We mould plastic and rubber parts for pool suppliers, who now ask us for a complete machine to sell under their own names.
We need a battery-powered robotic pool cleaner that works alone, with no cable across the water.

1. It cleans the floor and walls of private pools up to 10 x 5 m and 3 m deep, tiled or lined, on one charge.
2. It runs for 1.5 hours on a charge and is ready again within 6 hours.
3. It picks up leaves and sand, holds at least 3.5 litres of debris, and keeps back grit of 0.2 mm and larger.
4. The owner empties it without tools and without turning the wet machine over.
5. One person lifts it out. It weighs no more than 11 kg dry, and whatever it is lifted by takes 200 N, since it comes up full of water.
6. Put away, it fits a shelf space 530 x 530 mm and 270 mm high.
7. It lives in chlorinated water and strong sun. All electrics are sealed to IP68 at 3 m.
8. A 12 mm test finger can't reach the pump's moving blades, even while the machine is being emptied. The owner can cut all drives from outside.
9. The owner changes everything that scrubs the pool without tools. A dealer changes the battery and electronics with a screwdriver, without disturbing any seal on a moving shaft.
10. We expect 20,000 a year, at a middle price: cost matters, but returns for leaks would cost us more.
11. We run moulding presses, with some small turning and stamping. Slides in a mould are no problem, but we have no means of bending or wrapping a part to shape after moulding. Motors, batteries, bearings and shaft seals must be catalogue types, with no more than special shafts. Assembly is by hand.

## Design

## What the pool asks for

At 3 m the water presses with 0.3 bar. Floor and walls come to 50 + 30 x 3 = 140 m². Out of the water, about 9 kg of machine and some 10 litres of water make 185 N, which agrees with the 200 N asked.

For traction I allow 30 N of scrub and drag at each of four roller halves, over all that touches the pool. With brushes 98 mm across, that is 30 x 0.049 = 1.5 N m each.

## Layout: dry middle, wet everything else

One box keeps all the electrics dry. It stands in the middle, with one debris basket in front of it, one behind, and a brush roller at each end. Shell, chassis, rollers and arms flood.

| Choice | Taken | Alternative | Why it loses |
|---|---|---|---|
| Electrics | one box, 85 x 262 mm in plan | separate cans for three motors and the battery | three wet leads, six more glands |
| Drive to rollers | one toothed belt a side | gear trains | 127 mm to bridge between pitch circles: three 42 mm idler gears per roller end, twelve in all, running in sand |
| Debris | two baskets | one double basket | moves the pump about 50 mm off centre, so its push splits 65/35 between the rollers |
| Lifting | folding arch | fixed arch | 447 mm high, against 270 |
| Switch | magnet outside, reed sensor inside | sealed push button | one more hole in the box |

## Driving and steering

Each side has a 24 V gearmotor rated at 3 N m and 60 rpm. Its 24-tooth pulley drives two 32-tooth roller pulleys, so the rollers turn at 45 rpm and the robot travels at π x 0.098 x 45 = 13.9 m/min. Both rollers are split in the middle, so it steers by driving its sides differently.

- **Torque:** two roller halves need 3 N m, which is 3 x 24/32 = 2.25 N m at the motor before losses, against 3 rated and 4.5 peak.
- **Belt:** 3 N m on a 19.1 mm pitch radius is 157 N. About 80 N of pretension in each run just keeps the slack run taut. Two idlers wrap the belt half round the drive pulley; each sits on an eccentric sleeve with 24 face teeth, which sets the tension.
- **Bearings:** the belt pulls 31 mm outside the outer of two ball bearings 21 mm apart. At peak, 236 N becomes 236 x 52/21 = 584 N there, which a 698, rated about 2 kN, takes for (2,000/584)³ = 40 million turns. The gearbox is spared that pull, and the bearing tube is steadied in the ribbed side plate.

## Moving water and keeping dirt

An 80 W motor turns a 72 mm propeller directly in a 76 mm duct, at 3,000 rpm. With 46 mm of pitch it would move 32 m³/h without slip; I expect about half. Through two floor slots of 150 x 20 mm that gives 0.74 m/s.

Each basket plugs into a rubber seal in the floor and has its own cover, so what comes up the floor slots has to pass the 180 micron mesh. A rubber flap keeps debris in when the pump stops. Above the inlet, a mean section of 152 cm² over 13 cm gives 2.0 litres a basket.

The outlet grille has 20 ribs, at most 10.6 mm apart at its wall. With a basket out, combs under the deck, with gaps under 9 mm, guard the propeller from the side.

## Keeping the box dry

The box and its cover are glass-filled polypropylene, 3.5 mm thick. Between outside ribs 55 mm apart, a wall sees 0.03 x 55² / (2 x 3.5²) = 3.7 MPa. The roof, 74 mm wide and without ribs, sees about 7. The ribs, which bridge the wall's height, are stressed several times more, so the box needs a pressure test.

Each motor shaft leaves through a separate nose with an O-ring and two lip seals. The drive noses are moulded and the pump's is aluminium, to lead heat into the stream. Motor screws stay on the dry side.

Battery and board ride on the bottom cover, behind a hatch. A dealer takes both out without touching a shaft seal. All leads stay in the box. Those from the motors, reed sensor and charging socket have slack loops, so that the cover can stand beside the hatch while its seven different plugs are pulled.

## A handle that floats

The grip's sealed middle holds an estimated 0.43 litres of air, about 4 N of lift, high above the body. It raises the handle and keeps the robot upright.

In a lift each arm takes 100 N, 26 mm outside the side plate's boss. The acetal bush round the pivot screw bears it: a tube 14.6 mm outside and 8.6 inside, so 2,600 / 270 = 10 MPa, against about 65 at yield.

## Pieces at 20,000 a year

Moulds pay at this volume, and small bosses, clips and snaps then cost little. Walls carry draft. The far screw sockets of the deck and motor box are slotted by 0.8 mm each way, because long mouldings scatter in length.

| Pieces | Material | Process |
|---|---|---|
| Shell, lids, deck, guards, arms, grip | ASA, for sun | injection moulding |
| Chassis, hatch, side plates, roller tubes, hubs | ABS | injection moulding |
| Box, cover, drive noses, propeller, grip anchors | PP-GF30 | injection moulding; bearing seats then bored |
| Roller ends, pulleys, idlers, pivot bushes | acetal | injection moulding |
| Roller bushes, tensioners | HDPE | injection moulding |
| Baskets and covers; mesh | PP | injection moulding; die cutting |
| Brushes, bands | TPE | injection moulding, four slides |
| Gasket, flaps, floor seals, drain valves | EPDM | rubber moulding |
| Trim float | foam | pressed in a mould |
| Pump nose | aluminium 6061 | turned, hard anodised |
| Axles | stainless 316 | turned |
| Motor plates; battery strap | galvanised; stainless steel | stamped |

A flat brush mat would need wrapping to shape, which this shop can't do. The mat is therefore moulded curved, with an open seam, and the owner spreads it round its roller.

The band in the middle of each roller is a short brush of the same kind. A closed foam ring there would need the shell and a side plate off at every change, and barbs don't hold in foam. Of a roller's 60 N of scrub, a band takes 60 x 24/316 = 4.6 N. That puts 4.6 x 49/29 / 4 = 1.9 N on each of its four barbs, against 3.2 N on each of a brush's sixteen. The stretched mats pull on the barbs too, which must still be added.

Bought: motors, a 25.2 V 6 Ah pack, bearings, lip seals, T5 belts, M12 charging socket, reed sensor, magnet and screws. The button springs and the circuit board must be bought too, as this shop can't wind wire or make electronics.

## Building and opening it

Motors, noses and cover make the motor unit, which is screwed into the chassis. Then come side plates and rollers, belts and guards, shell, propeller, deck, baskets, lids, handle and hatch. The brushes and bands go on last, as the owner will fit them.

To empty it, the owner folds the handle to one end, presses the button at the other, opens that lid and lifts the basket out.

## Check against the brief

| Need | Verdict |
|---|---|
| Pool on one charge | 13.9 x 0.316 m = 4.4 m²/min, so 32 min a pass; coverage to be tested, with steering software still to be written |
| Wall climbing | to be tested, with it the grip of TPE alone on wet tiles and liners; the largest risk. The jet presses with only about 4.4 kg/s x 1.1 m/s = 5 N, so grip against drag must be worked out first; if it falls short, pump and duct must grow |
| 1.5 h running | 151 Wh allows 100 W; cleaning is estimated at 70 W, but at the scrub allowed above the drives alone take 50; to be tested, and above 100 W the pump must slow or the pack grow. At full rating, 170 W, it lasts 0.9 h |
| Ready in 6 h | met: 6 Ah at 1.5 A is 4 h, plus the slow end of the charge |
| Leaves and sand | 0.74 m/s in the slots, while 1 mm sand sinks at about 0.15; pick-up to be tested |
| 3.5 litres | met: about 4 |
| 0.2 mm grit | mesh meets it; floor seals and the hatch's plain edge to be tested |
| Emptying | met, but only one lid opens at a time |
| 11 kg | 8.8 kg estimated; to be weighed |
| 200 N lift | arm pivots calculated; grip weld and side plates to be tested |
| Shelf space | met: 474 x 470 x 236 mm folded |
| Chlorine and sun | open: ASA is for sun, but chlorine attacks acetal, the pump nut's nylon and the belts' aramid cords, so these pieces need a long soak test or other materials |
| IP68 at 3 m | to be tested |
| Test finger | met through grille and combs; round the combs' open end, away from the trim float, to be tested |
| Cut-off | to be tested: switched off, the magnet still leaves about 0.6 mT at the reed sensor, which must surely open there |
| Scrubbing parts without tools | as drawn, brushes and bands open at a seam, and their barbs are pressed in by hand; the force for that, and their hold, to be tested |
| Dealer service | met as drawn; the box's cover passes the hatch opening with only 0.6 mm a side, to be tested on mouldings |
| Middle price | not costed; pieces, moulds and assembly must be priced before release |

Other weak spots:
- At the 4.5 N m peak the belt's slack run loses its tension, so tooth jump must be tested; if it occurs, the motors' current limit must come down.
- Weight and displaced water nearly cancel, so small changes in mass upset the trim. A foam block over the battery's end is meant to level the robot; as its size rests on estimated masses, it must be checked in water before release.

design.py (build123d, millimetres) builds the pieces and their assembly, and ends with product, the parts list, where each made piece names the folder of its shop programs. Its other words: bodies: what moves as one, the first standing still; joins: how the copies of a body hold; joints: a tree, each at 0 in the pose drawn; stops: copies that meet at the end of a range; couples: gears, screws, belts and cables; rolls: how it runs on the floor; springs: their two ends; cables: drawn only; order: each copy with the way it comes from, and how far; show: about six seconds of the product at work; along: threaded on before the wire is fixed; in_place: wound, tied or threaded where it sits; limbs: a latch, tab or flap that bends as part of its piece; carries: the load of its use; yearly: how many are made in a year; spec: the ratings, loads, sizes and flows of such a product; aside: pushed off its place meanwhile; drives: what moves each axis. Part 1 of 3:

FILE: design.py
"""Battery-powered robotic pool cleaner: two split brush rollers, one pump, two filter baskets."""
import functools
import math

from build123d import *


DRAFT = 0.6  # usual draft of the mouldings
SHUT_OFF = 3  # draft of the faces on which a mould's halves slide shut
WALL = 2.5
CORNER, ROOT = 1.2, 0.8  # radius of the inside corners between walls, and at the roots of ribs
PILOT, CLEAR, BOSS = 3.3, 4.5, 9.4  # for 4.2 thread-forming screws
SMALL_PILOT, SMALL_CLEAR = 2.3, 3.2  # for 2.9 thread-forming screws
LAND = 2.5  # how far a core pin may go without draft
PLAY = 0.3  # running clearance of moulded bearings
SLIP = 0.2  # clearance of mouldings that are pushed together and don't move
SHRINK_SLOT = 0.8  # to each side, in the far sockets of long mouldings, whose lengths scatter

# Rollers
ROLLER_X, BRUSH_D = 164, 98
AXLE_Z = BRUSH_D / 2
BRUSH_Y, BRUSH_L = 13, 145
FINS, FIN_PARTS, STUDS, STUD_D, STUD_TIP_R = 20, 6, 18, 2.4, 47.5
FIN_SLIT, FIN_SLIT_DEPTH = (1, 2), 15  # at its root and mouth; wider than a knife's cut, or the mould's blades would bend
COLLAR_L = 6.5  # of the roller end's collar, which shows between the fins
MAT_T, SEAM_X, SEAM_W = 3, 2.3, 1.2  # the seam lies underneath, between a fin and a row of studs
BARB_D, BARB_X, BARB_ZS = 5, 4.3, range(10, 125, 16)  # to each side of the seam
TUBE_R, STRETCH = 26.3, 0.6  # radius at the inner end, and how far it stretches the brush
BAND_W, HUB_D, BAND_BARB_Z = 24, 58, 7  # the band's barbs lie so far to each side of its middle
AXLE_D, AXLE_L, AXLE_CHAMFER = 10, 361, 1
FLOOD_R, FLOOD_D = 16, 9  # holes that flood the tubes and take the hub's dogs
WHEEL_Y, WHEEL_D = 158.5, 62
JOURNAL_D, HEX_AF = 18, 11

# Belt drive: T5 belts to ISO 17396
PITCH, BELT_TEETH, BELT_W, BELT_Y = 5, 180, 16, 187.5
BELT_TAKE_UP = 8  # the belt is drawn so much too long: for the play of its five wheels, and for what they and it yield under 80 N of pretension
BELT_BACK, BELT_LAND, BELT_TOOTH = 0.5, 0.5, 1.2
ROLLER_TEETH, DRIVE_TEETH = 32, 24
PULLEY_Y, PULLEY_L, FLANGE_D, FLANGE_T = 184, 20, 54, 2
SPOKE_T = 1.1  # at its top
DRIVE_Z, DRIVE_PIN, DRIVE_PIN_Z = 100, (3, 16), 3
IDLER_D, IDLER_Z = 32, 75  # 30 is the least for the back of a T5 belt; it lies under the shell's edge, behind the guard
TENSIONER_D, TENSIONER_THROW, TENSIONER_TURN, TENSIONER_AF = 19, 1.5, 45, 22
IDLER_POST_D, IDLER_POST_L, RATCHET_TEETH, RATCHET_H = 12, 11, 24, 0.8
ROLLER_PITCH_R, DRIVE_PITCH_R = (n * PITCH / (2 * math.pi) for n in (ROLLER_TEETH, DRIVE_TEETH))
BELT_L = BELT_TEETH * PITCH + BELT_TAKE_UP

# Side plates and guards
PLATE_Y, PLATE_T, PLATE_RIM, EAR_R, PLATE_FOOT = 163, 3, 13, 30, 10.5
BUSH_D, BUSH_L, BUSH_FLANGE, BUSH_WAIST = 23, 20.7, 1.7, 17
PLATE_LEDGE = 4
GUARD_Y, GUARD_T, GUARD_R, GUARD_STEP, GUARD_RIB_X = 207, 11, 29, 4.5, 135
GUARD_SCREW_X, GUARD_SCREW_Z, GUARD_SEAT = 100, 57, 2
GUARD_SLOT = 0.3  # to each side, in both its sockets
GROOVE_R, GROOVE_DEPTH = 10, 1.8

# Shell. Rows: z, half length, half width, radius of the ends, radius of the sides, corner radius
SHELL_ROWS = [(87, 189.5, 211.5, 4000, 1500, 42), (160, 183.5, 200, 1700, 1900, 37), (230, 171, 184.5, 1100, 4500, 26)]
SHELL_Z, SHELL_WALL = SHELL_ROWS[0][0], 2.8
BULGE = [[(87, 1.5), (107, 2.2), (126, 2.6)], [(126, 2.6), (132, 0)], [(132, 0), (180, 0), (230, 0)]]  # z and swell of the side: over the belt, at the crease, above it
BULGE_X = 125
ROOF_Z, ROOF_R, RECESS = 226, 590, 3
LID_PLAN = (172, 181.5, 1250, 6000, 25)
MOUTH_X, MOUTH_Y = 148, 176
ARCH_Y, ARCH_Z, ARCH_R = 165, 139, 24
VENT_Z, VENT_D = 213, 9
SHELL_SCREW_X, SHELL_SCREW_Y = 159.5, 95

# Lids and buttons
LID_X, LID_RISE, LID_CROWN, LID_GAP = 22, 9, 1, 0.6
HINGE_X, HINGE_Z, HINGE_Y, HINGE_PIN_D = 15.5, 217, 155, 5
CLIP_L, CLIP_WINDOW, HINGE_WINDOW, LID_OPEN = 18, 12, 25, 92.4
SCOOPS = [(87, 110, 7, 7.5), (108, 121, 9.5, 16), (176.5, 190, 4, 4)]  # from y, to y, into the lid, down from its top
BUTTON_Z, BUTTON_PLAN, BUTTON_TRAVEL = 174, (21.5, 20, 70, 70, 10), 4
BUTTON_FACE_X, BUTTON_LEAN, BUTTON_BACK_X = 181.8, 8.6, 155.1
HOOK_X, HOOK_W, HOOK_BARB = 163, 12, 2.8
CATCH_Z = BUTTON_Z + BUTTON_PLAN[1] - 3.7
STEM_D, STEM_X, STEM_SLOT, STEM_BARB = 8.5, 140.5, 2.6, 0.85  # STEM_X is where its barbs catch
SPRING_D, SPRING_WIRE = 19, 1.2

# Deck
DECK_Z, DECK_X, DECK_Y, TONGUE_X = 213, 49, 162.5, 21
OUTLET_R, DUCT_Z, GRILLE_Z, GRILLE_H, GRILLE_RIBS, GRILLE_HUB_R = 38, 177, 199, 6, 20, 12.5
POST_X, POST_Y, POST_Z = 32, 122, 171
COMB_BARS, COMB_PITCH, COMB_T, COMB_Z = 21, 10, 2.2, 156  # the finger guard beside the propeller
AIR_SLOT, AIR_SLOT_Y, DIMPLE_Y = (22, 5.4, 1.4), 76, 136
SLIDER_Y, SLIDER_TRAVEL = 109, 17
SLIDER_KEY_W, SLIDER_KEY_YS = 9.6, (-4, 9)  # its width, and its ends from the slider's peg
FRICTION_RING, FRICTION_GAP, SLIDER_PEG = (12, 2), 1.6, 8
MAGNET, MAGNET_Z = (10, 10), 160
REED, REED_Y, REED_HOLES = (23, 14, 6), SLIDER_Y - SLIDER_TRAVEL - 17, [(8, -7), (8, 7)]  # it lies in about 4 mT when on, 0.6 mT when off

# Handle. Grip rows: distance from the middle, underside and top over the pivot, half width
PIVOT_Z, HANDLE_LEAN, HANDLE_FOLD = 184, -2.3, 100.6
PIVOT_D, PIVOT_L, PIVOT_BUSH_D, PIVOT_SPIGOT_D, PIVOT_BUSH_Y = 8, 40, 26, 15, 188
ARM_Y, ARM_L, ARM_R, ARM_T, ARM_BOW, COVER_T = 212, 210, 26, 18.5, 4.5, 2
SNAP_YS, SNAP_X, SNAP_LEVEL = (28, 111), 21.3, 8
NECK_Y, NECK_R, ANCHOR_YS, HEAD_SEAT = 213, 22, (201, 215), 4
ANCHOR, ANCHOR_Y = (34, 36, 10), 210
PIVOT_WASHER = (6.4, 12, 1.6)
COVER_SCREW_Y, COVER_SCREW_SEAT = 225, 5
GRIP_ROWS = [(0, 231.5, 263.5, 23), (35, 231, 263, 23.3), (60, 229, 262, 24.5), (76, 222, 260.7, 27), (90, 210, 259.5, 29.3), (104, 198, 258.2, 30.8), (118, 193, 256.6, 31.3), (155, 187, 251.3, 31.5), (195, 180, 243.5, 31.5)]
GRIP_END, GRIP_CHAMFER, GRIP_PIN = 201, 6, (140, 222)
BULKHEAD_Y, ANCHOR_WALL_Y = 131, 184.5  # the float lies between the bulkheads, and the ends beyond them flood
PIP_X, PIP_L, PIP_DEPTH = 180, 5, 0.7
FLOOD_SLOT, WALL_HOLE_D, AIR_HOLE_D, AIR_HOLE_Y = (152, 182), 6, 2.5, 229.6
DIRECTOR_H, GRIP_LUG_XS = 0.5, (25, 125)

# Chassis: the outside of its wall, as x and z
FLOOR_Z, SHELF_Z, CHASSIS_WALL = 12, 188, 3
CHASSIS_SIDE = [(102, FLOOR_Z), (108, 58), (142, 132), (144, SHELF_Z - 3.5), (151, SHELF_Z - 3), (151.4, 200.4)]
PLATE_SCREWS = [(-85, 17.5), (0, 17.5), (85, 17.5), (-146, 183.3), (146, 183.3)]
INLET, INLET_SEAL_GAP = (71.5, 91.5, -20, 130), 5.2  # the throat of a basket, and how much larger the floor's hole is
DRAINS, DRAIN_D = [(k * 83, k * y) for k in (1, -1) for y in (-60, -115)], 36
HATCH, HATCH_OPENING = (62.2, 147.7, 5), (55.6, 144.2, 4)  # half sizes, and corner radius
HATCH_SCREWS, HATCH_BOSS_Z = [(x, y) for x in (-58.7, 58.7) for y in (-130, -45, 45, 130)], 21.5

# Baskets. Rows: z, inner x, outer x, half length
BASKET_ROWS = [(21.5, 62, 98, 144), (58, 61.5, 103, 145), (SHELF_Z, 60, 132, 149)]
BASKET_WALL, MESH_T, MESH_Y = 2.2, 0.5, 138
THROAT_Z, SPIGOT_Z, BASKET_TOP, BASKET_COVER_T = 58, PLATE_FOOT, SHELF_Z + WALL, 2
BASKET_WINDOWS = [[(32, 102), (108, 179)], [(66, 120), (126, 179)]]  # z spans in the inner and the outer wall
FLAP_X, FLAP_STUDS, FLAP_T, FLAP_OPEN = 97.6, (-10, 22, 55, 88, 120), 3, 65
FLAP_HINGE, FLAP_HINGE_T = (INLET[1] + 1, INLET[1] + 4), 0.8

# Motor box
BOX_X, BOX_Y, BOX_Z, BOX_TOP, BOX_WALL, BOX_R = 42.5, 131, 27, 159, 3.5, 10
BOX_ROOF, BOX_DRAFT = BOX_TOP - BOX_WALL, 0.8
BOX_FLANGE, BOX_LUG, BOX_PILOT = 12.5, (44, 151), 1.5
BOX_SCREWS = [(sx * x, sy * y) for x, y in ((47.5, 27), (47.5, 82), (38, 137.5)) for sx in (-1, 1) for sy in (-1, 1)]
CORD_D, CORD_GROOVE = 3, 2.3
COVER_Z, COVER_RIB, COVER_RIB_YS = BOX_Z - CORD_GROOVE - BOX_WALL, (2.2, 6), (13.5, 41, 68, 96, 121)
NOSE_Y, NOSE_T, NOSE_SPIGOT_D, NOSE_SPIGOT_L, NOSE_SCREW = 144, 4, 52, 7, 26.5
NOSE_TUBE_D, NOSE_L = 24, PULLEY_Y - 0.5 - NOSE_Y
NOSE_BEARINGS = [(22, 7, 12.5, -4), (19, 6, 11.5, 17.5)]  # 608 and 698: outside, width, inner ring, and z in the nose
SEAT_GRIP = 0.06  # by which their seats are smaller
MOTOR_PLATE_D, MOTOR_PLATE_T, MOTOR_PLATE_PCD, DOWEL_D = 51, 1.2, 43, 3
GEAR_Z = -NOSE_SPIGOT_L - MOTOR_PLATE_T  # the gearmotor's face, in the nose
SHAFT_D, SHAFT_FLAT, SHAFT_TAP, SEAL_D, SEAL_W = 8, 7, 11, 16, 7
MOTOR_PILOT_D, MOTOR_PILOT_H = 22, 2.5
GEAR_D, GEAR_L, CAN_L, GEAR_PCD = 36, 39.5, 57, 28
PUMP_D, PUMP_L, PUMP_PCD = 60, 80, 40
PUMP_FLANGE_D, PUMP_FLANGE_T, PUMP_NECK_D, PUMP_NECK_Z, PUMP_NOSE_L, PUMP_NOSE_END = 58, 4, 26, 9, 25, 2
PUMP_THREAD, PUMP_RELIEF, PUMP_NUT, PUMP_NUT_Z = (25, 1.5), (22.7, 2.65), (32, 7), 12
PUMP_PEG, PUMP_PEG_R, COUNTERSINK_D = 4, 24, 9.2
PUMP_Z = BOX_ROOF - PUMP_FLANGE_T
PROP_Z, PROP_H, PROP_D, PROP_PITCH, BLADES, BLADE_ARC = 179, 18, 72, 46, 3, 100
BATTERY, BATTERY_Y, STRAP_Y, STRAP_T = (71, 130, 38), -38, 73, 1.5
STRAP, PAD, END_PAD, PAD_GAP = (20, 165, 3), (20, 110, 3), (32, 3, 20), 2
BATTERY_Z = COVER_Z + BOX_WALL
STRAP_Z = BATTERY_Z + BATTERY[2] + PAD_GAP
POUCH = (36, 40, 12)
BOARD, BOARD_R, BOARD_Y, BOARD_Z, BOARD_T = (70, 80), 3, 84, BATTERY_Z + POUCH[2], 1.6
BOARD_HOLES = [(x, y) for x in (-30, 30) for y in (-35, 35)]
PLUGS = {"battery": (-29, -22), "charger": (-28, -4), "thermistor": (-30, 11), "reed": (-30, 22), "pump": (28, -22), "left drive": (30, -3), "right drive": (30, 13)}
SOCKET_Y, SOCKET_Z, SOCKET_D, SOCKET_FLAT, CHARGE_CABLE_D = 82, 134, 16, 15, 4
FLOAT_Y = (-150, -100)


def slope(length, draft=DRAFT):
    return abs(length) * math.tan(math.radians(draft))


def oblong(x0, x1, y0, y1, r=0.0):
    return [(x0, y0, r), (x1, y0, r), (x1, y1, r), (x0, y1, r)]


def centred(x, y, r=0.0):
    return oblong(-x, x, -y, y, r)


def strip(a, b, width):
    """The corners of a rib from a to b."""
    side = Vector(a[1] - b[1], b[0] - a[0]).normalized() * (width / 2)
    return [(p[0] + k * side.X, p[1] + k * side.Y, 0) for p, k in ((a, -1), (b, -1), (b, 1), (a, 1))]


def hexagon(across):
    return [(across / math.sqrt(3) * math.cos(a), across / math.sqrt(3) * math.sin(a), 0) for a in (math.radians(30 + 60 * k) for k in range(6))]


def outline(corners, z=0.0, inset=0.0):
    """A closed wire through corners (x, y, radius), anticlockwise, moved inward by inset."""
    points, bends = [Vector(x, y, z) for x, y, _ in corners], []
    for k, p in enumerate(points):
        a, b = (p - points[k - 1]).normalized(), (points[(k + 1) % len(points)] - p).normalized()
        turn = math.atan2(a.cross(b).Z, a.dot(b))
        inward = Vector(-a.Y - b.Y, a.X + b.X).normalized()
        p, way = p + inward * (inset / math.cos(turn / 2)), math.copysign(1, turn)
        r = max(corners[k][2] - way * inset, 0.2) if corners[k][2] else 0
        reach = r * math.tan(abs(turn) / 2)
        bends.append((p - a * reach, p + inward * (way * r * (1 / math.cos(turn / 2) - 1)), p + b * reach))
    edges = []
    for (start, middle, end), following in zip(bends, bends[1:] + bends[:1]):
        if (end - start).length > 1e-6:
            edges.append(Edge.make_three_point_arc(start, middle, end))
        if (following[0] - end).length > 1e-6:
            edges.append(Edge.make_line(end, following[0]))
    return Wire(edges)


def drafted(corners, z0, z1, inset=0.0, draft=DRAFT):
    """A prism that has its outline at z0 and narrows toward z1."""
    return Solid.make_loft([outline(corners, z0, inset), outline(corners, z1, inset + slope(z1 - z0, draft))], ruled=True)


def prism(corners, plane, start, end, inset=0.0):
    """An outline on a plane, carried straight along that plane's normal."""
    return Solid.extrude(plane * Face(outline(corners, start, inset)), plane.z_dir * (end - start))


def rib_section(width, root, tip):
    """The corners of a drafted rib with a rounded root, sunk 1 into the wall that it stands on."""
    foot = width / 2 + ROOT + 0.2
    side = [(foot, root - math.copysign(1, tip - root), 0), (foot, root, 0), (width / 2, root, ROOT), (width / 2 - slope(tip - root), tip, 0)]
    return side + [(-across, z, r) for across, z, r in side[::-1]]


def on_level(edges, z):
    return edges.filter_by(lambda edge: all(abs((edge @ t).Z - z) < 0.01 for t in (0, 0.5, 1)))


def above(edges, z):
    return edges.filter_by(lambda edge: min(v.Z for v in edge.vertices()) > z)


def upright(edges):
    return edges.filter_by(lambda edge: abs((edge % 0.5).Z) > 0.9)


def rounded(room, end, r=CORNER):
    """The room inside a moulding, with the edges round its top (-1) or its bottom (0) rounded."""
    return room.solid().fillet(r, room.faces().sort_by(Axis.Z)[end].edges())


def half_section(*points):
    """Half the section of a round piece, as (radius, z)."""
    return Face(Wire.make_polygon([(r, 0, z) for r, z in points]))


def peg(d, root, tip, draft=DRAFT, lead=0.0):
    """A boss or core pin along z, d across at its tip; lead widens a hole's mouth."""
    r, way = d / 2 + slope(tip - root, draft), math.copysign(1, tip - root)
    mouth = [(r + lead, root), (r, root + way * lead)] if lead else [(r, root)]
    return Solid.revolve(half_section((0, root), *mouth, (d / 2, tip), (0, tip)), 360, Axis.Z)


def rod(d, z0, z1):
    return peg(d, z0, z1, 0)


def slotted(d, travel, root, tip, draft=DRAFT, lead=0.0):
    """A peg that is drawn out along y, by travel to each side."""
    if not travel:
        return peg(d, root, tip, draft, lead)
    plan, grow, way = centred(d / 2, d / 2 + travel, d / 2), slope(tip - root, draft), math.copysign(1, tip - root)
    mouth = [(root, grow + lead), (root + way * lead, grow)] if lead else [(root, grow)]
    return Solid.make_loft([outline(plan, z, -out) for z, out in (*mouth, (tip, 0))], ruled=True)


def sockets(x, y):
    """Four places, each with its travel: the pair on -y is round and locates, the pair on +y is slotted."""
    return [(at, SHRINK_SLOT if at[1] > 0 else 0) for at in mirrored(x, y)]


def shaft_bore(length, flat=False):
    """The bore for an 8 mm motor shaft: a straight land in the middle, drafted to both ends."""
    def section(z, grow):
        r, x = (SHAFT_D + SLIP / 2) / 2 + grow, SHAFT_FLAT + (SLIP / 2 - SHAFT_D) / 2 + grow
        if not flat:
            return Wire.make_circle(r, Plane.XY.offset(z))
        ends = [(x, k * math.sqrt(r * r - x * x), z) for k in (1, -1)]
        return Wire([Edge.make_three_point_arc(ends[0], (-r, 0, z), ends[1]), Edge.make_line(ends[1], ends[0])])
    mouth = slope(length / 2 - LAND)
    return Solid.make_loft([section(0, mouth + 0.4), section(0.4, mouth), section(length / 2 - LAND, 0), section(length / 2 + LAND, 0), section(length, mouth)], ruled=True)


def mirrored(x, y):
    return [(sx * x, sy * y) for sx in (-1, 1) for sy in (-1, 1)]


def bowed_arcs(a, b, end_r, side_r, corner_r):
    """One quarter of a rectangle with bowed sides: (centre, radius, first angle, last angle) of its end, corner and side."""
    end, side = Vector(a - end_r, 0), Vector(0, b - side_r)
    span, way = (side - end).length, (side - end).normalized()
    along = ((end_r - corner_r) ** 2 - (side_r - corner_r) ** 2 + span ** 2) / (2 * span)
    corner = end + way * along + Vector(-way.Y, way.X) * math.sqrt((end_r - corner_r) ** 2 - along ** 2)
    first, last = (math.atan2((corner - c).Y, (corner - c).X) for c in (end, side))
    return [(end, end_r, 0, first), (corner, corner_r, first, last), (side, side_r, last, math.pi / 2)]


def bowed(plan, z, inset=0.0):
    """A rectangle with bowed sides and round corners, in eight arcs."""
    on = lambda c, r, t: (c.X + (r - inset) * math.cos(t), c.Y + (r - inset) * math.sin(t))
    end, corner, side = bowed_arcs(*plan)
    (x0, y0), (x1, y1), (x2, y2) = on(*corner[:3]), on(*corner[:2], (corner[2] + corner[3]) / 2), on(*corner[:2], corner[3])
    half = [(x0, -y0), on(*end[:3]), (x0, y0), (x1, y1), (x2, y2), on(*side[:2], side[3]), (-x2, y2), (-x1, y1)]
    points = [Vector(k * x, k * y, z) for k in (1, -1) for x, y in half]
    return Wire([Edge.make_three_point_arc(points[k], points[k + 1], points[(k + 2) % 16]) for k in range(0, 16, 2)])


def bowed_prism(plan, z0, z1, inset=0.0, draft=1.0):
    return Solid.make_loft([bowed(plan, z0, inset), bowed(plan, z1, inset + slope(z1 - z0, draft))], ruled=True)


def smooth(rows, x):
    """The row at x, on curves through the given rows that never overshoot them."""
    rates = [[(v - u) / (b[0] - a[0]) for u, v in zip(a, b)] for a, b in zip(rows, rows[1:])]
    slopes = [[0] * len(rows[0]), *([2 * p * q / (p + q) if p * q > 0 else 0 for p, q in zip(a, b)] for a, b in zip(rates, rates[1:])), rates[-1]]
    k = min(sum(r[0] <= x for r in rows) - 1, len(rows) - 2)
    h = rows[k + 1][0] - rows[k][0]
    t = (x - rows[k][0]) / h
    return [(1 + 2 * t) * (1 - t) ** 2 * a + t * (1 - t) ** 2 * h * p + t * t * (3 - 2 * t) * b + t * t * (t - 1) * h * q for a, b, p, q in zip(rows[k], rows[k + 1], slopes[k], slopes[k + 1])][1:]


ALONG_Y = Plane(origin=(0, 0, 0), x_dir=(1, 0, 0), z_dir=(0, -1, 0))  # sketches in x and z
ALONG_X = Plane.YZ  # sketches in y and z


# Shell, lids and buttons

def roof_at(x, rise=0.0):
    return ROOF_Z - ROOF_R + math.sqrt((ROOF_R + rise) ** 2 - x * x)


def under_roof(rise, crown=0.0, reach=260):
    """All that lies under the arched top of the body, raised by rise, and by crown in the middle."""
    r = ROOF_R + rise
    edge = r + crown * (1 - (reach / LID_PLAN[1]) ** 2)
    top = Edge.make_three_point_arc((0, -reach, edge), (0, 0, r + crown), (0, reach, edge)) if crown else Edge.make_line((0, -reach, r), (0, reach, r))
    section = Face(Wire([top, *Wire.make_polygon([(0, reach, edge), (0, reach, 300), (0, -reach, 300), (0, -reach, edge)], close=False).edges()]))
    return Solid.revolve(section.rotate(Axis.Y, -45), 90, Axis.Y).translate((0, 0, ROOF_Z - ROOF_R))


def shell_ring(z, bulge, inset):
    weights = [math.prod((z - o[0]) / (r[0] - o[0]) for o in SHELL_ROWS if o is not r) for r in SHELL_ROWS]
    a, b, end, side, corner = (sum(w * (1 / r[i] if i in (3, 4) else r[i]) for w, r in zip(weights, SHELL_ROWS)) for i in range(1, 6))
    steps = ((0, 0.3, 0.56, 0.76, 0.9), (0, 0.2, 0.4, 0.6, 0.8), (0, 0.1, 0.22, 0.38, 0.58, 0.79, 1))
    quarter, run = [], []
    for (c, r, first, last), parts, (start, length) in zip(bowed_arcs(a, b, 1 / end, 1 / side, corner), steps, ((0, 158), (158, 52), (210, 146))):
        for f in parts:
            x, y = c.X + (r - inset) * math.cos(first + f * (last - first)), c.Y + (r - inset) * math.sin(first + f * (last - first))
            quarter.append((x, y + bulge * max(1 - (x / BULGE_X) ** 2, 0) ** 1.5))
            run.append(start + f * length)
    half, half_run = quarter[:-1] + [(-x, y) for x, y in quarter[:0:-1]], run[:-1] + [2 * run[-1] - s for s in run[:0:-1]]
    points = [Vector(k * x, k * y, z) for k in (1, -1) for x, y in half]
    return Wire([Edge.make_spline(points, periodic=True, parameters=half_run + [s + 2 * run[-1] for s in half_run] + [4 * run[-1]])])


@functools.cache
def shell_skin(inset=0.0):
    bands = [Solid.make_loft([shell_ring(z, bulge, inset) for z, bulge in rows], ruled=len(rows) == 2) for rows in BULGE]
    sides = [face for band in bands for face in band.faces() if face.geom_type != GeomType.PLANE]
    return Solid(Shell([bands[0].faces().sort_by(Axis.Z)[0], *sides, bands[-1].faces().sort_by(Axis.Z)[-1]]))


def roller_arch(grow=0.0):
    low, foot = SHELL_Z - 1, 9
    side = [(ARCH_Y + 20, low - 20, 0), (ARCH_Y + 20, low + 0.5, 0), (ARCH_Y, low + 0.5, foot), (ARCH_Y - 3, ARCH_Z, ARCH_R)]
    return prism(side + [(-y, z, r) for y, z, r in side[::-1]], ALONG_X, -260, 260, -grow)


def shell_side_holes():
    """The button windows, then the pivot holes and air vents: one list for each side, with the way that it faces."""
    window = ALONG_X * Solid.extrude(Face(bowed(BUTTON_PLAN, BUTTON_FACE_X - 9, -0.4)), (0, 0, 80)).translate((0, BUTTON_Z, 0))
    holes = [ALONG_Y * rod(d, y, 260).translate((0, z, 0)) for d, y, z in ((PIVOT_BUSH_D + 1, 187, PIVOT_Z), (VENT_D, 183, VENT_Z))]
    turned = lambda shapes: [s.rotate(Axis.Z, 180) for s in shapes]
    return {"+X": [window], "-X": turned([window]), "-Y": holes, "+Y": turned(holes)}


def shell_openings():
    """The mouth for the baskets and the slots for the lids' hooks."""
    return [prism(corners, Plane.XY, 196, 240) for corners in (centred(MOUTH_X, MOUTH_Y, 8), oblong(156, 169.5, -9, 9, 2), oblong(-169.5, -156, -9, 9, 2))]


def make_shell():
    with BuildPart() as shell:
        add(shell_skin())
        add(under_roof(0), mode=Mode.INTERSECT)
        fillet(above(shell.edges(), SHELF_Z), 2.5)
        add(rounded(shell_skin(SHELL_WALL) & under_roof(-RECESS - WALL), -1), mode=Mode.SUBTRACT)
        recess = (bowed_prism(LID_PLAN, 230, 190, draft=DRAFT, inset=-0.25) - under_roof(-RECESS)).solid()
        add(recess.fillet(ROOT, recess.faces().filter_by(lambda f: f.normal_at().Z < -0.9).edges()), mode=Mode.SUBTRACT)
        add(roller_arch(), mode=Mode.SUBTRACT)
        add([peg(13, 210, SHELF_Z).translate(at) & under_roof(-RECESS - 1) for at in mirrored(SHELL_SCREW_X, SHELL_SCREW_Y)])  # screw wells
        with Locations(*mirrored(SHELL_SCREW_X, SHELL_SCREW_Y)):
            add([peg(8.6, 210, SHELF_Z + WALL), rod(CLEAR, SHELF_Z - 1, SHELF_Z + 3)], mode=Mode.SUBTRACT)
        add(sum(shell_side_holes().values(), shell_openings()), mode=Mode.SUBTRACT)
    return shell.part


def lid_edge():
    """The hinge edge in plan, with its bay round the outlet."""
    x, r, turn = LID_X - 0.3, OUTLET_R + 0.2, math.radians(45)
    apex = r / math.cos(turn)
    return [(x, -250, 0), (250, -250, 0), (250, 250, 0), (x, 250, 0), (x, (apex - x) / math.tan(turn), 7), (apex, 0, r), (x, (x - apex) / math.tan(turn), 7)]


def lid_body(inset=0.0):
    """The front lid as a solid, or the room inside it."""
    low, high = 190, 240
    return bowed_prism(LID_PLAN, low, high, LID_GAP + inset, DRAFT) & drafted(lid_edge(), low, high, inset) & under_roof(LID_RISE - inset, LID_CROWN)


def lid_notches(grow=0.0):
    """Scoops in the hinge edge, which clear the slider when the lid is open."""
    top = ROOF_Z + LID_RISE + LID_CROWN - 1
    return [drafted(oblong(10, LID_X + deep + grow, *sorted((k * (a - grow), k * (b + grow))), 1 + grow), top + 5, top - down - grow, draft=2) for a, b, deep, down in SCOOPS for k in (-1, 1)]


def lid_hinge_wall():
    return drafted(oblong(0, OUTLET_R + 8, 0.5 - MOUTH_Y, MOUTH_Y - 0.5), 240, DECK_Z + 0.6, draft=SHUT_OFF)


def lid_windows():
    """Room for the hinge clips, and a slit behind each deep scoop that lets the air out as the robot sinks."""
    start, end, deep, _ = SCOOPS[1]
    slits = [drafted(oblong(LID_X + deep - 1.6, LID_X + deep + 4.4, y - 1.8, y + 1.8), DECK_Z, ROOF_Z + 5.8, draft=SHUT_OFF) for y in (-(start + end) / 2, (start + end) / 2)]
    return [drafted(oblong(LID_X - 0.7, LID_X + 5, y - HINGE_WINDOW / 2, y + HINGE_WINDOW / 2), DECK_Z, HINGE_Z + 8, -0.1, SHUT_OFF) for y in (-HINGE_Y, HINGE_Y)] + slits


def make_lid():
    with BuildPart() as lid:
        add(lid_body())
        fillet(above(lid.edges(), 195), 2.8)
        add(rounded(lid_body(WALL), -1).cut(*lid_notches(WALL)), mode=Mode.SUBTRACT)
        add(under_roof(0.2 - RECESS) - lid_hinge_wall(), mode=Mode.SUBTRACT)
        add(lid_notches() + lid_windows(), mode=Mode.SUBTRACT)
        inside = under_roof(LID_RISE - 1, LID_CROWN)
        for y in (-58, 58):  # stiffening ribs
            add((drafted(oblong(LID_X + 8, 160, y - 0.9, y + 0.9), 240, 200) & inside) - under_roof(1))
        for y in (-HINGE_Y, HINGE_Y):  # hinge pins, each on two lugs
            pin = [rod(HINGE_PIN_D, -y - 18, -y + 18), *[rod(HINGE_PIN_D + 1.6, *sorted((k * (CLIP_L / 2 + 0.5) - y, k * 18.5 - y))) for k in (-1, 1)]]
            add([ALONG_Y * part.translate((HINGE_X, HINGE_Z, 0)) for part in pin])
            for a in (-y - 18, -y + 13.6):
                add(prism(oblong(HINGE_X, LID_X + 1.5, HINGE_Z - 2, HINGE_Z + 2), ALONG_Y, a, a + 4.4))
            for k in (-1, 1):  # ribs that frame the window
                add(drafted(oblong(LID_X - 1.8, LID_X + 1.5, *sorted((y + k * (HINGE_WINDOW / 2 + 1.3), y + k * (HINGE_WINDOW / 2 + 3.7))), 0.5), HINGE_Z + 1, ROOF_Z + LID_RISE - 3))
        hook = [(HOOK_X, CATCH_Z), (HOOK_X - HOOK_BARB, CATCH_Z), (HOOK_X - HOOK_BARB, CATCH_Z - 1), (HOOK_X + 0.6, CATCH_Z - 6.2), (HOOK_X + 2.2, CATCH_Z - 6.2), (HOOK_X + 2.6, 215), (HOOK_X - 0.2, 215)]
        add(prism([(x, z, 0) for x, z in hook], ALONG_Y, -HOOK_W, HOOK_W) & drafted(oblong(150, 175, -HOOK_W / 2, HOOK_W / 2), 216, 180) & inside)
    return lid.part


def button_window():
    return prism(oblong(-HOOK_W / 2 - 1.5, HOOK_W / 2 + 1.5, HOOK_X - 0.5 - BUTTON_BACK_X, HOOK_X + 5.8 + BUTTON_TRAVEL - BUTTON_BACK_X), ALONG_Y, -60, -14)


def stem_core():
    """The bore of the button's stem, and the slot that parts it into two prongs."""
    tip = STEM_X - BUTTON_BACK_X - 3
    return [peg(4, tip, BUTTON_FACE_X - BUTTON_BACK_X - 3.5, 0.55), drafted(centred(STEM_SLOT / 2, STEM_D), tip, -0.5)]


def make_button():
    """Its z runs outward from the open back, its y upward."""
    depth, catch, barb = BUTTON_FACE_X - BUTTON_BACK_X, STEM_X - BUTTON_BACK_X, STEM_D / 2 + STEM_BARB
    face = lambda below: Plane.XY.offset(depth - below).rotated((-BUTTON_LEAN, 0, 0))
    with BuildPart() as button:
        add(split(bowed_prism(BUTTON_PLAN, 0, depth + 8, -0.1, DRAFT), face(0), Keep.BOTTOM, Mode.PRIVATE))
        fillet(button.faces().sort_by(Axis.Z)[-1].edges(), 1)
        add(rounded(split(bowed_prism(BUTTON_PLAN, 0, depth + 8, WALL, DRAFT), face(WALL), Keep.BOTTOM, Mode.PRIVATE), -1), mode=Mode.SUBTRACT)
        for y in (-1, 6, 13):  # finger ribs
            add(face(0) * drafted(oblong(-6, 6, y - 1, y + 1, 1), -0.5, 0.6, draft=20))
        add([peg(2 * barb + 0.3, depth - 1.6, 0, 0.55), peg(STEM_D, 0, catch, 0.55), peg(STEM_D - 1.6, catch, catch - 3, 15)])  # guide stem, which snaps through the chassis
        add(Solid.make_cone(STEM_D / 2 - 0.7, barb, 3, Plane.XY.offset(catch - 3)) & drafted(centred(barb + 1, 2.2), catch, catch - 3))
        add(stem_core(), mode=Mode.SUBTRACT)
        for angle in (0, 90, 180, 270):  # seat of the spring
            add(drafted(oblong(3.5, SPRING_D / 2 + 1, -0.75, 0.75), depth + 3, depth - 8).rotate(Axis.Z, angle) & split(Box(60, 60, 80, mode=Mode.PRIVATE), face(1), Keep.BOTTOM, Mode.PRIVATE))
        add(button_window(), mode=Mode.SUBTRACT)
    return button.part


# Handle

def bow_at(y, level=0.0):
    r = (ARM_L / 2 + ARM_R) ** 2 / (2 * ARM_BOW)
    return level + ARM_BOW - r + math.sqrt(r * r - (y - ARM_L / 2) ** 2)


def under_bow(level):
    """All that lies inboard of the arm's bowed face at that level."""
    ends = [(-70, y, bow_at(y, level)) for y in (-80, ARM_L / 2, ARM_L + 80)]
    rest = Wire.make_polygon([ends[2], (-70, ARM_L + 80, -60), (-70, -80, -60), ends[0]], close=False)
    return Solid.extrude(Face(Wire([Edge.make_three_point_arc(*ends), *rest.edges()])), (140, 0, 0))


ARM_PLAN = oblong(-ARM_R, ARM_R, -ARM_R, ARM_L + ARM_R, ARM_R)
NECK_Z = GRIP_END - ARM_Y
NECK_SEAT, COLLAR_Z = NECK_Z + 3.5, HEAD_SEAT + 6.5


def arm_windows():
    """The core pins that form the undersides of the catches. Three sides of each shut on the core; the fourth lies along the arm's wall."""
    between_walls = drafted(centred(23.4, ARM_L), -5, ARM_T)
    return [drafted(oblong(*sorted((k * 16.3, k * ARM_R)), y - 4.5, y + 4.5), bow_at(y, -1), bow_at(y, SNAP_LEVEL), draft=SHUT_OFF) & between_walls for y in SNAP_YS for k in (-1, 1)]


def make_arm():
    """Its y runs up from the pivot, its z outward."""
    top = ARM_T + ARM_BOW + 1
    with BuildPart() as arm:
        add((drafted(ARM_PLAN, top, -3, -0.1) & under_bow(ARM_T)) - under_bow(0))
        fillet(arm.faces().sort_by(Axis.Z)[0].edges(), 2)
        fillet(arm.faces().sort_by(Axis.Z)[-1].edges(), 1.2)
        add([peg(2 * NECK_R - 0.3, 4, NECK_Z, 1.2).translate((0, NECK_Y, 0)), peg(PIVOT_BUSH_D, 3, 0)])
        add([rounded(drafted(ARM_PLAN, top, -3, 2.8) - under_bow(WALL), 0), drafted(ARM_PLAN, top, 10, 2) - under_bow(ARM_T - COVER_T)], mode=Mode.SUBTRACT)
        add(rounded(peg(2 * (NECK_R - WALL) - 0.3, 8, NECK_SEAT, 1.2), 0).translate((0, NECK_Y, 0)), mode=Mode.SUBTRACT)
        add(peg(19, 2, HEAD_SEAT + 5))  # socket of the pivot screw's head
        add([peg(14, top, HEAD_SEAT), peg(PIVOT_D + PLAY, HEAD_SEAT, 0, lead=0.4)], mode=Mode.SUBTRACT)
        for y in (50, 85, 135, 170):  # cross ribs
            add(drafted(oblong(-ARM_R + 2, ARM_R - 2, y - 0.8, y + 0.8), bow_at(y, 1.5), bow_at(y, 11)))
        for y in SNAP_YS:  # catches for the cover
            low = bow_at(y, SNAP_LEVEL)
            catch = prism([(SNAP_X, low, 0), (24, low, 0), (24, low + 4, 0), (23.2, low + 4, 0), (SNAP_X, low + 1, 0)], ALONG_Y, -y - 3.5, -y + 3.5)
            add([catch, catch.mirror(Plane.YZ)])
        add(arm_windows(), mode=Mode.SUBTRACT)
        with Locations((0, COVER_SCREW_Y)):
            add(peg(5.4, NECK_SEAT - 1, 3))
            add(peg(1.6, 3, NECK_SEAT + 1), mode=Mode.SUBTRACT)
        with Locations(*[(0, y) for y in ANCHOR_YS]):
            add([rod(CLEAR, NECK_Z, NECK_SEAT + 1), rod(BOSS + 0.2, NECK_Z, NECK_Z + 1.3)], mode=Mode.SUBTRACT)
        with Locations((0, AIR_HOLE_Y)):  # lets the arm's air out through the grip's end
            add(rod(AIR_HOLE_D, NECK_Z, NECK_SEAT + 1), mode=Mode.SUBTRACT)
    return arm.part


def make_arm_cover():
    top = ARM_T + ARM_BOW + 1
    with BuildPart() as cover:
        add((prism(ARM_PLAN, Plane.XY, 10, top, 2.5) & under_bow(ARM_T)) - under_bow(ARM_T - COVER_T))
        for y in SNAP_YS:  # snap legs
            low, root = bow_at(y, SNAP_LEVEL - SLIP), bow_at(y, ARM_T - 1)
            leg = [(SNAP_X - 1.6, low - 3), (SNAP_X - 0.6, low - 3), (SNAP_X + 0.6, low - 0.6), (SNAP_X + 0.6, low), (SNAP_X - 0.1, low), (SNAP_X - 0.1, root), (SNAP_X - 1.8, root)]
            leg = prism([(x, z, 0) for x, z in leg], ALONG_Y, -y - 5, -y + 5) & drafted(oblong(15, 25, y - 3.5, y + 3.5), root, low - 4)
            add([leg, leg.mirror(Plane.YZ)])
        with Locations((0, COVER_SCREW_Y)):
            add(peg(8.2, bow_at(COVER_SCREW_Y, ARM_T - 1), 3))
            fillet(cover.edges(Select.NEW), ROOT)
            add([peg(4.7, top, COVER_SCREW_SEAT), rod(2.4, 2, 6)], mode=Mode.SUBTRACT)
        add(drafted(hexagon(14), bow_at(0, ARM_T - 1), COLLAR_Z))  # the well over the pivot screw
        fillet(cover.edges(Select.NEW), ROOT)
        add(drafted(hexagon(10.7), top, COLLAR_Z), mode=Mode.SUBTRACT)
    return cover.part


def grip_section(x, low, high, half, fullness=(2.9, 4.2)):
    """Half the grip's section at x: from the seam on top, over the side, to the seam below."""
    middle, points, count = low + 0.52 * (high - low), [], 14
    for k in range(count + 1):
        t = math.pi * k / count
        reach, n = (high - middle, fullness[0]) if k <= count / 2 else (middle - low, fullness[1])
        r = (abs(math.cos(t)) ** n + abs(math.sin(t)) ** n) ** (-1 / n)
        points.append(Vector(x, middle + reach * r * math.cos(t) * (1 - 0.05 * r * math.sin(t)), half * r * math.sin(t) * (0 < k < count)))
    ways = [Vector(0, -0.06, 1).normalized() * (half * math.pi / count), Vector(0, -0.06, -1).normalized() * (half * math.pi / count)]
    return Wire([Edge.make_spline(points, ways, parameters=list(range(count + 1)), scale=False), Edge.make_line(points[-1], points[0])])


def grip_row(x, wall):
    """x, underside, top and half width of the grip, so far inside its skin."""
    (low, high, half), (before, _, _), (after, _, _) = (smooth(GRIP_ROWS, min(max(abs(x) + d, 0), GRIP_ROWS[-1][0])) for d in (0, -5, 5))
    return x, low + wall * math.hypot(1, (after - before) / 10), high - wall, half - wall


@functools.cache
def grip_body(wall=0.0):
    """Half the grip as a solid, or the room inside it."""
    sections = [grip_row(k * GRIP_ROWS[-1][0] / 18, wall) for k in range(-18, 19)]
    x, low, high, half = sections[-1]
    cut, end = (GRIP_CHAMFER + 0.5, GRIP_END + 0.5) if not wall else (GRIP_CHAMFER - wall + 0.5, GRIP_END - wall + 0.5)
    ends = [Solid.make_loft([grip_section(k * x, low, high, half), grip_section(k * end, low + 0.8 * cut, high - cut, half - cut)], ruled=True) for k in (-1, 1)]
    return Solid.make_loft([grip_section(*s) for s in sections]).fuse(*ends) & drafted(oblong(-GRIP_END, GRIP_END, 100, 300), 0, 40, wall)


def grip_directors():
    """Ridges on one half of the seam, which melt in the weld; with those of the other half they close the float all round."""
    ridge = lambda x, y, dx, dy: Wire.make_polygon([(x - dx, y - dy, 0.3), (x + dx, y + dy, 0.3), (x, y, -DIRECTOR_H)])
    half, sections = 0.8 * (DIRECTOR_H + 0.3), [grip_row(k * GRIP_ROWS[-1][0] / 18, WALL / 2) for k in range(19)]
    walls = [grip_row(x, WALL / 2) for x in (BULKHEAD_Y, ANCHOR_WALL_Y)]
    return [*[Solid.make_loft([ridge(row[0], row[side], 0, half) for row in sections]) for side in (1, 2)],
            *[Solid.make_loft([ridge(x, y, half, 0) for y in (low - 0.3, high + 0.3)], ruled=True) for x, low, high, _ in walls]]


def grip_end_holes(reach):
    """Through both end walls, in the seam: the seats of the anchors, and the holes for the arms' air."""
    holes = [(BOSS + 0.2, y) for y in ANCHOR_YS] + [(AIR_HOLE_D, AIR_HOLE_Y)]
    return [ALONG_X * rod(d, k * (GRIP_END - 4), k * (GRIP_END + reach)).translate((y, 0, 0)) for d, y in holes for k in (-1, 1)]


def make_grip_half():
    """Its x runs along the grip, its y up from the pivot; the seam lies on z = 0."""
    x, y = GRIP_PIN
    with BuildPart() as grip:
        add(grip_body())
        places = [k * at for at in (BULKHEAD_Y, ANCHOR_WALL_Y) for k in (-1, 1)]
        walls = [drafted(oblong(at - 1.2, at + 1.2, 150, 280), 35, -1) for at in places]  # bulkheads that seal the float, and walls that back the anchors
        posts = [peg(7.5, 35, -1).translate((k * x, y, 0)) for k in (-1, 1)]
        add(grip_body(WALL).cut(*walls, *posts), mode=Mode.SUBTRACT)
        fillet(grip.edges().filter_by(lambda e: any(abs(e.center().X - at) < 2 for at in places) and e.center().Z > 1), CORNER)
        with Locations((x, y), (-x, y)):  # hollow posts, one with a spigot that locates the other half
            add(peg(2.6, 0, 27), mode=Mode.SUBTRACT)
        add((peg(5.2, 0, -2.5) - rod(3.16, -3, 0)).translate((x, y, 0)))
        add(rod(5.4, 0, 2.8).translate((-x, y, 0)), mode=Mode.SUBTRACT)
        add(grip_directors())
        for at in GRIP_LUG_XS:  # lugs that bring the other half's walls into line
            _, low, high, _ = grip_row(at, WALL)
            for wall, way in ((low, 1), (high, -1)):
                lug = [(wall + way * inward, z, 0) for inward, z in ((-0.5, 0.2), (0.3, 0.2), (0.3, -1), (1, -2.5), (2.4, -2.5), (2.7, 16), (-0.5, 16))]
                add(prism(lug[::way], ALONG_X, at - 1, at + 1) & drafted(oblong(at - 0.85, at + 0.85, 150, 280), 16, -3) & (grip_body(WALL / 2) + prism(oblong(0, GRIP_END, 150, 280), Plane.XY, -3, 0)))
        add(grip_end_holes(1), mode=Mode.SUBTRACT)
        for at, floor in ((-PIP_X, y), (0, GRIP_ROWS[0][2] - PIP_DEPTH), (PIP_X, y)):  # pips in the seam; the outer two go through, and let the air out as the robot sinks
            add(prism(oblong(at - PIP_L / 2, at + PIP_L / 2, floor, 280), Plane.XY, -1, PIP_DEPTH), mode=Mode.SUBTRACT)
        _, low, high, _ = grip_row(ANCHOR_WALL_Y, WALL + WALL_HOLE_D / 2 + 2)
        for k in (-1, 1):  # each end floods and drains by a slot underneath, and by two holes in the anchor's wall
            add(prism(oblong(*sorted(k * at for at in FLOOD_SLOT), 150, y), Plane.XY, -1, PIP_DEPTH), mode=Mode.SUBTRACT)
            add([ALONG_X * rod(WALL_HOLE_D, k * (ANCHOR_WALL_Y - 2), k * (ANCHOR_WALL_Y + 2)).translate((at, 0, 0)) for at in (low, high)], mode=Mode.SUBTRACT)
    return grip.part


def make_grip_anchor():
    """Trapped in the grip's end; takes the arm's screws. The face z = 0 bears inside the end wall."""
    with BuildPart() as anchor:
        with BuildSketch(Plane.XY.offset(-3)):
            with Locations((0, ANCHOR_Y)):
                RectangleRounded(*ANCHOR)
        extrude(amount=3)
        add(prism([(-20, -4, 0), (20, -4, 0), (20, -slope(20), 0), (0, 0, 0), (-20, -slope(20), 0)], ALONG_Y, -250, -170), mode=Mode.INTERSECT)  # follows the wall's draft
        with Locations(*[(0, y) for y in ANCHOR_YS]):
            add([peg(BOSS - 0.2, -1, WALL + 1.1), peg(BOSS - 0.2, -3, ANCHOR_WALL_Y + 1.4 - GRIP_END + WALL)])
            add(peg(PILOT - 0.2, WALL + 1.1, -14, lead=0.4), mode=Mode.SUBTRACT)
    return anchor.part


def make_pivot_bush():
    """Carries the pivot screw out through the shell. z = 0 is the face that seats on the side plate."""
    r, spigot, bore, end = PIVOT_BUSH_D / 2, (PIVOT_SPIGOT_D - SLIP) / 2, (PIVOT_D + PLAY) / 2, ARM_Y - PIVOT_BUSH_Y - PLAY
    with BuildPart() as bush:
        revolve(half_section((bore + 0.3, -11), (spigot - 0.5, -11), (spigot - 0.11, -10.4), (spigot, 0), (r, 0), (r - 0.2, 17), (r - 2.3, 17), (r - 2.5, WALL), (spigot - 0.1, WALL),
                             (spigot - 0.35, end), (bore - 0.05, end), (bore - 0.05, end - LAND)), Axis.Z)
    return bush.part


# Guards and brushes

GUARD_PLAN = centred(ROLLER_X + GUARD_R, GUARD_R, GUARD_R)


def guard_step():
    """What is cut from the guard's lower rim; the upper one stays as a hood over the belt."""
    return prism([(-90, -1, 0), (-1, -1, 0), (-3.5, GUARD_STEP, 0), (-90, GUARD_STEP, 0)], ALONG_X, -260, 260)


def make_guard():
    """Its y runs up from the roller axes, its z outward."""
    groove, screws = centred(ROLLER_X + GROOVE_R, GROOVE_R, GROOVE_R), [(k * GUARD_SCREW_X, GUARD_SCREW_Z - AXLE_Z) for k in (-1, 1)]
    with BuildPart() as room:
        add(drafted(GUARD_PLAN, 0, GUARD_T - WALL, WALL, 5))
        fillet(room.edges().group_by(Axis.Z)[-1], 2.5)
        add(drafted(groove, GUARD_T, GUARD_T - GROOVE_DEPTH - WALL, -3, 30), mode=Mode.SUBTRACT)
    with BuildPart() as guard:
        add(drafted(GUARD_PLAN, 0, GUARD_T, draft=5))
        fillet(guard.edges().group_by(Axis.Z)[-1], 5)
        add([room.part, guard_step()], mode=Mode.SUBTRACT)
        for y in (-18, 18):  # ribs
            add(drafted(oblong(-GUARD_RIB_X, GUARD_RIB_X, y - 0.8, y + 0.8), GUARD_T - 1, 1))
        with Locations(*screws):
            add(peg(13.6, GUARD_T - 1, 0))
            add(peg(8.8, GUARD_T, GUARD_SEAT + WALL), mode=Mode.SUBTRACT)
            add([slotted(CLEAR, GUARD_SLOT, 0, GUARD_SEAT + WALL, 0), slotted(BOSS + SLIP, GUARD_SLOT, 0, GUARD_SEAT, 0)], rotation=(0, 0, 90), mode=Mode.SUBTRACT)
        add(drafted(groove, GUARD_T, GUARD_T - GROOVE_DEPTH, draft=45), mode=Mode.SUBTRACT)
    return guard.part


def tube_r(z):
    return TUBE_R + slope(z)


MAT, MAT_L = Pos(tube_r(0) - STRETCH, 0, 0) * Rot(0, DRAFT, 0), BRUSH_L - COLLAR_L  # on the brush's inside: x runs up a fin, z along it

def brush_fin():
    """One slit fin. Its last part reaches over the roller end's collar."""
    part, top, root = BRUSH_L / FIN_PARTS, BRUSH_D / 2 - MAT.position.X, MAT_T + 1.2
    slit, mouth = (width / 2 for width in FIN_SLIT)
    with BuildPart() as fin:
        with BuildSketch():
            Polygon((2.2, -1.25), (top, -0.6), (top, 0.6), (2.2, 1.25), align=None)
        extrude(amount=BRUSH_L)
        with Locations(*[(0, 0, k * part) for k in range(1, FIN_PARTS)]):
            add(prism([(top - FIN_SLIT_DEPTH, -slit, 0), (top, -mouth, 0), (top, mouth, 0), (top - FIN_SLIT_DEPTH, slit, 0)], ALONG_Y, -2, 2), mode=Mode.SUBTRACT)
        add(prism([(2, 0.3, 0), (top, 0.8, 0), (top, BRUSH_L - slope(top), 0), (root, BRUSH_L, 0), (root, MAT_L - 0.3, 0), (2, MAT_L - 0.3, 0)], ALONG_Y, -2, 2), mode=Mode.INTERSECT)
    return (MAT * fin.part) & prism(centred(BRUSH_D / 2, 2), Plane.XY, -1, BRUSH_L)


def brush_cone(out):
    """All that lies inside the brush's bore, and so far beyond it."""
    return peg(2 * (tube_r(0) - STRETCH + out), MAT_L, 0)


def brush_seam():
    return prism(oblong(SEAM_X - SEAM_W / 2, SEAM_X + SEAM_W / 2, -1, BRUSH_L), ALONG_Y, TUBE_R - 2, TUBE_R + 5)


def barb_places():
    """Along both sides of the seam, on the tube's outside, with z pointing out."""
    return [Pos(x, -math.sqrt(tube_r(z) ** 2 - x * x), z) * ALONG_Y.location for x in (SEAM_X - BARB_X, SEAM_X + BARB_X) for z in BARB_ZS]


def make_brush():
    """A soft mat with slit fins and rows of studs. The owner spreads it round its tube in place, and presses the barbs of both edges into the tube's holes,
    which drive it. Its bore is drawn before the tube stretches it."""
    stud = (ALONG_X * rod(STUD_D, tube_r(BRUSH_L / 2) + 0.5, STUD_TIP_R)).rotate(Axis.Z, 180 / FINS)
    row = brush_fin().solids() + [stud.translate((0, 0, (k + 0.5) * BRUSH_L / STUDS)) for k in range(STUDS - 1)]
    with BuildPart() as brush:
        add(brush_cone(MAT_T))
        add([brush_cone(0), brush_seam()], mode=Mode.SUBTRACT)
        with Locations(*barb_places()):
            add(barb(BARB_D, WALL + 1.5).translate((0, 0, 0.9)))
        with PolarLocations(0, FINS):
            add(row)
    return brush.part


def band_barb_places():
    """Along both sides of the band's seam, on the centre hub's outside, with z pointing out."""
    return [Pos(x, -math.sqrt(HUB_D ** 2 / 4 - x * x), z) * ALONG_Y.location for x in (SEAM_X - BARB_X, SEAM_X + BARB_X) for z in (-BAND_BARB_Z, BAND_BARB_Z)]


def make_band():
    """A short brush on the centre hub, which the owner fits like the others. z = 0 is its middle; its bore is drawn before the hub stretches it."""
    half, tip, bore = BAND_W / 2, BRUSH_D / 2, HUB_D / 2 - STRETCH
    seam = prism(oblong(SEAM_X - SEAM_W / 2, SEAM_X + SEAM_W / 2, -half - 1, half + 1), ALONG_Y, bore - 2, bore + 5)
    fin = prism([(bore + 2, -1.25, 0), (tip, -0.6, 0), (tip, 0.6, 0), (bore + 2, 1.25, 0)], Plane.XY, -half, half)
    fin &= prism([(bore + 1, 0.3 - half, 0), (tip, 0.8 - half, 0), (tip, half - 0.8, 0), (bore + 1, half - 0.3, 0)], ALONG_Y, -2, 2)
    with BuildPart() as band:
        add(peg(2 * (bore + MAT_T), half, -half))
        add([peg(2 * bore, half, -half), seam], mode=Mode.SUBTRACT)
        with Locations(*band_barb_places()):
            add(barb(BARB_D, WALL + 1.5).translate((0, 0, 0.9)))
        with PolarLocations(0, FINS):
            add(fin)
    return band.part


# Deck and switch

def deck_room(inset=WALL):
    return drafted(centred(DECK_X + 0.3, DECK_Y, max(3, inset + 2)), SHELF_Z - WALL, DECK_Z - inset, inset)


def deck_end_notches():
    return drafted(centred(TONGUE_X + 2.2, DECK_Y + 20), SHELF_Z - 5, DECK_Z - WALL, draft=SHUT_OFF)


def clip_windows():
    """The core pins that form the barbs of the hinge clips. Their ends shut on the cavity."""
    half = (HINGE_PIN_D + PLAY) / 2
    pin = drafted(centred(half, CLIP_L), DECK_Z - 4, HINGE_Z) + (ALONG_Y * rod(2 * half, -CLIP_L, CLIP_L)).translate((0, 0, HINGE_Z))
    pin &= drafted(centred(CLIP_L, CLIP_WINDOW / 2 + 0.5), DECK_Z - 4, HINGE_Z + 5, draft=SHUT_OFF)
    return [pin.translate(at) for at in mirrored(HINGE_X, HINGE_Y)]


def grille_rib():
    """A swept rib from the hub to the wall of the well."""
    def section(z, half):
        spine = [(r * math.cos(math.radians(a)), r * math.sin(math.radians(a)), z) for r, a in ((GRILLE_HUB_R - 1.2, 0), (26, 20), (OUTLET_R + 1, 52))]
        arc = Edge.make_three_point_arc(*spine)
        sides = [[arc @ t + (arc % t).cross(Vector(0, 0, k * half)) for t in (0, 0.5, 1)] for k in (-1, 1)]
        return Wire([Edge.make_three_point_arc(*sides[0]), Edge.make_line(sides[0][2], sides[1][2]), Edge.make_three_point_arc(*sides[1][::-1]), Edge.make_line(sides[1][0], sides[0][0])])
    return Solid.make_loft([section(GRILLE_Z, 0.68), section(GRILLE_Z + GRILLE_H, 0.58)], ruled=True)


def make_deck():
    low, top, bore = SHELF_Z - WALL, GRILLE_Z + GRILLE_H, (HINGE_PIN_D + PLAY) / 2
    with BuildPart() as clip:
        add(drafted(centred(bore + 1.9, CLIP_L / 2), DECK_Z - 1, HINGE_Z + 4.2))
        fillet(clip.edges().group_by(Axis.Z)[-1].filter_by(Axis.Y), 1.2)
        add(ALONG_Y * rod(2 * bore, -CLIP_L, CLIP_L).translate((0, HINGE_Z, 0)), mode=Mode.SUBTRACT)
        throat = HINGE_PIN_D / 2 - 0.35
        add(prism([(-throat, HINGE_Z, 0), (throat, HINGE_Z, 0), (throat, HINGE_Z + 2.4, 0), (bore + 0.5, HINGE_Z + 4.3, 0), (-bore - 0.5, HINGE_Z + 4.3, 0), (-throat, HINGE_Z + 2.4, 0)], ALONG_Y, -CLIP_L, CLIP_L), mode=Mode.SUBTRACT)
        add([drafted(oblong(-bore - 0.06, bore + 0.06, *sorted((k * (CLIP_WINDOW / 2 - 0.2), k * CLIP_L))), HINGE_Z + 5, HINGE_Z) for k in (-1, 1)], mode=Mode.SUBTRACT)
    with BuildPart() as deck:
        add(deck_room(0))
        add(drafted(centred(BASKET_ROWS[-1][1] - 1, DECK_Y - 4, 2), low, SHELF_Z))  # ledges for the baskets
        fillet(on_level(deck.edges(), SHELF_Z).filter_by(lambda e: e.length > DECK_Y and abs(e.center().X) < DECK_X + 1), ROOT)
        add([deck_room(), deck_end_notches()], mode=Mode.SUBTRACT)
        fillet(on_level(deck.edges(), DECK_Z - WALL).filter_by(lambda e: abs(e.center().X) > TONGUE_X + 3), CORNER)
        add(drafted(centred(TONGUE_X, MOUTH_Y - 1.5, 1), DECK_Z - WALL, DECK_Z))
        add([drafted(oblong(-10, 10, *sorted((k * (DECK_Y - 2.4), k * DECK_Y))), DECK_Z - 1, PIVOT_Z - 5) for k in (-1, 1)])  # keep the pivot nuts in their pockets
        wall, ledge = DECK_X + 0.3 - WALL, BASKET_ROWS[-1][1] - 1
        bar = prism([(wall + 0.1, low + 1, 0), (wall + 0.5, COMB_Z, 0), (wall + 4, COMB_Z, 0), (ledge - 2, low + 1, 0)], ALONG_Y, -3, 3) & prism(rib_section(COMB_T, low, COMB_Z), ALONG_X, 0, ledge)
        with GridLocations(0, COMB_PITCH, 1, COMB_BARS):  # combs that keep fingers from the propeller while a basket is out
            add([bar, bar.rotate(Axis.Z, 180)])
        add(peg(2 * (OUTLET_R + WALL - 0.1), DECK_Z - 1, DUCT_Z))
        fillet(deck.edges(Select.NEW), CORNER)
        add([slotted(13.2, travel, DECK_Z - 1, POST_Z - 1.5).translate(at) for at, travel in sockets(POST_X, POST_Y)])  # screw wells that stand on the motor box
        fillet(deck.edges(Select.NEW), CORNER)
        revolve(half_section((0, DUCT_Z), (OUTLET_R + 1, DUCT_Z), (OUTLET_R + 0.15, DUCT_Z + 1.5), (OUTLET_R - 0.15, GRILLE_Z), (OUTLET_R + 0.05, DECK_Z), (0, DECK_Z)), Axis.Z, mode=Mode.SUBTRACT)
        with PolarLocations(0, GRILLE_RIBS):
            add(grille_rib())
        add(peg(2 * GRILLE_HUB_R, GRILLE_Z, top + 0.3))
        add(rounded(peg(2 * GRILLE_HUB_R - 4.4, GRILLE_Z, top - 2), -1), mode=Mode.SUBTRACT)
        for at, travel in sockets(POST_X, POST_Y):
            with Locations(at):
                add([slotted(8.6, travel, DECK_Z, POST_Z + WALL), slotted(CLEAR, travel, POST_Z - 1, POST_Z + 3, 0), slotted(BOSS + SLIP, travel, POST_Z - 2, POST_Z, 0)], mode=Mode.SUBTRACT)
        with Locations(*mirrored(HINGE_X, HINGE_Y)):
            add(clip.part)
        add(clip_windows(), mode=Mode.SUBTRACT)
        with BuildSketch(Plane.XY.offset(DECK_Z)):
            inner, outer = SLIDER_KEY_YS
            with Locations((0, SLIDER_Y + (inner + outer - SLIDER_TRAVEL) / 2)):
                Rectangle(SLIDER_KEY_W + 0.5, outer - inner + SLIDER_TRAVEL)
            long, wide, slot = AIR_SLOT
            with Locations((0, AIR_SLOT_Y)):  # air slot, round a tongue
                RectangleRounded(long, wide, 1.5)
            with Locations((slot, AIR_SLOT_Y)):
                RectangleRounded(long, wide - 2 * slot, 0.4, mode=Mode.SUBTRACT)
        extrude(amount=-WALL, mode=Mode.SUBTRACT)
        with Locations((0, -DIMPLE_Y), (0, DIMPLE_Y)):
            add(peg(4.5, DECK_Z, DECK_Z - 0.4, 20), mode=Mode.SUBTRACT)
        for x, y in mirrored(HINGE_X - bore - 3.5, HINGE_Y):  # a relief at the foot of each clip
            add(drafted(oblong(x - 1.6, x + 1.6, y - HINGE_WINDOW / 2, y + HINGE_WINDOW / 2), DECK_Z, DECK_Z - 1.2, draft=3), mode=Mode.SUBTRACT)
    return deck.part


def make_slider():
    """z = 0 lies on the deck."""
    with BuildPart() as slider:
        add(drafted(oblong(-7.5, 7.5, -12, 13, 7.5)[:2] + [(7.5, 13, 0), (-7.5, 13, 0)], 0, 2.2, draft=5))
        add((ALONG_Y * rod(16, -16, -10)) & drafted(oblong(-10, 10, 11.8, 15), 0, 9, draft=1))  # thumb tab
        add(drafted(oblong(-3, 3, -8, 8, 3), 2.2, 1.7, draft=10), mode=Mode.SUBTRACT)
        add(drafted(oblong(-SLIDER_KEY_W / 2, SLIDER_KEY_W / 2, *SLIDER_KEY_YS), 0, 0.4 - WALL))
        add(drafted(oblong(-3, 3, 4.2, 7.2), -WALL, -0.3), mode=Mode.SUBTRACT)
        add(peg(6, -1, -SLIDER_PEG))
        add(peg(SMALL_PILOT - 0.1, -SLIDER_PEG, 0.2), mode=Mode.SUBTRACT)
    return slider.part
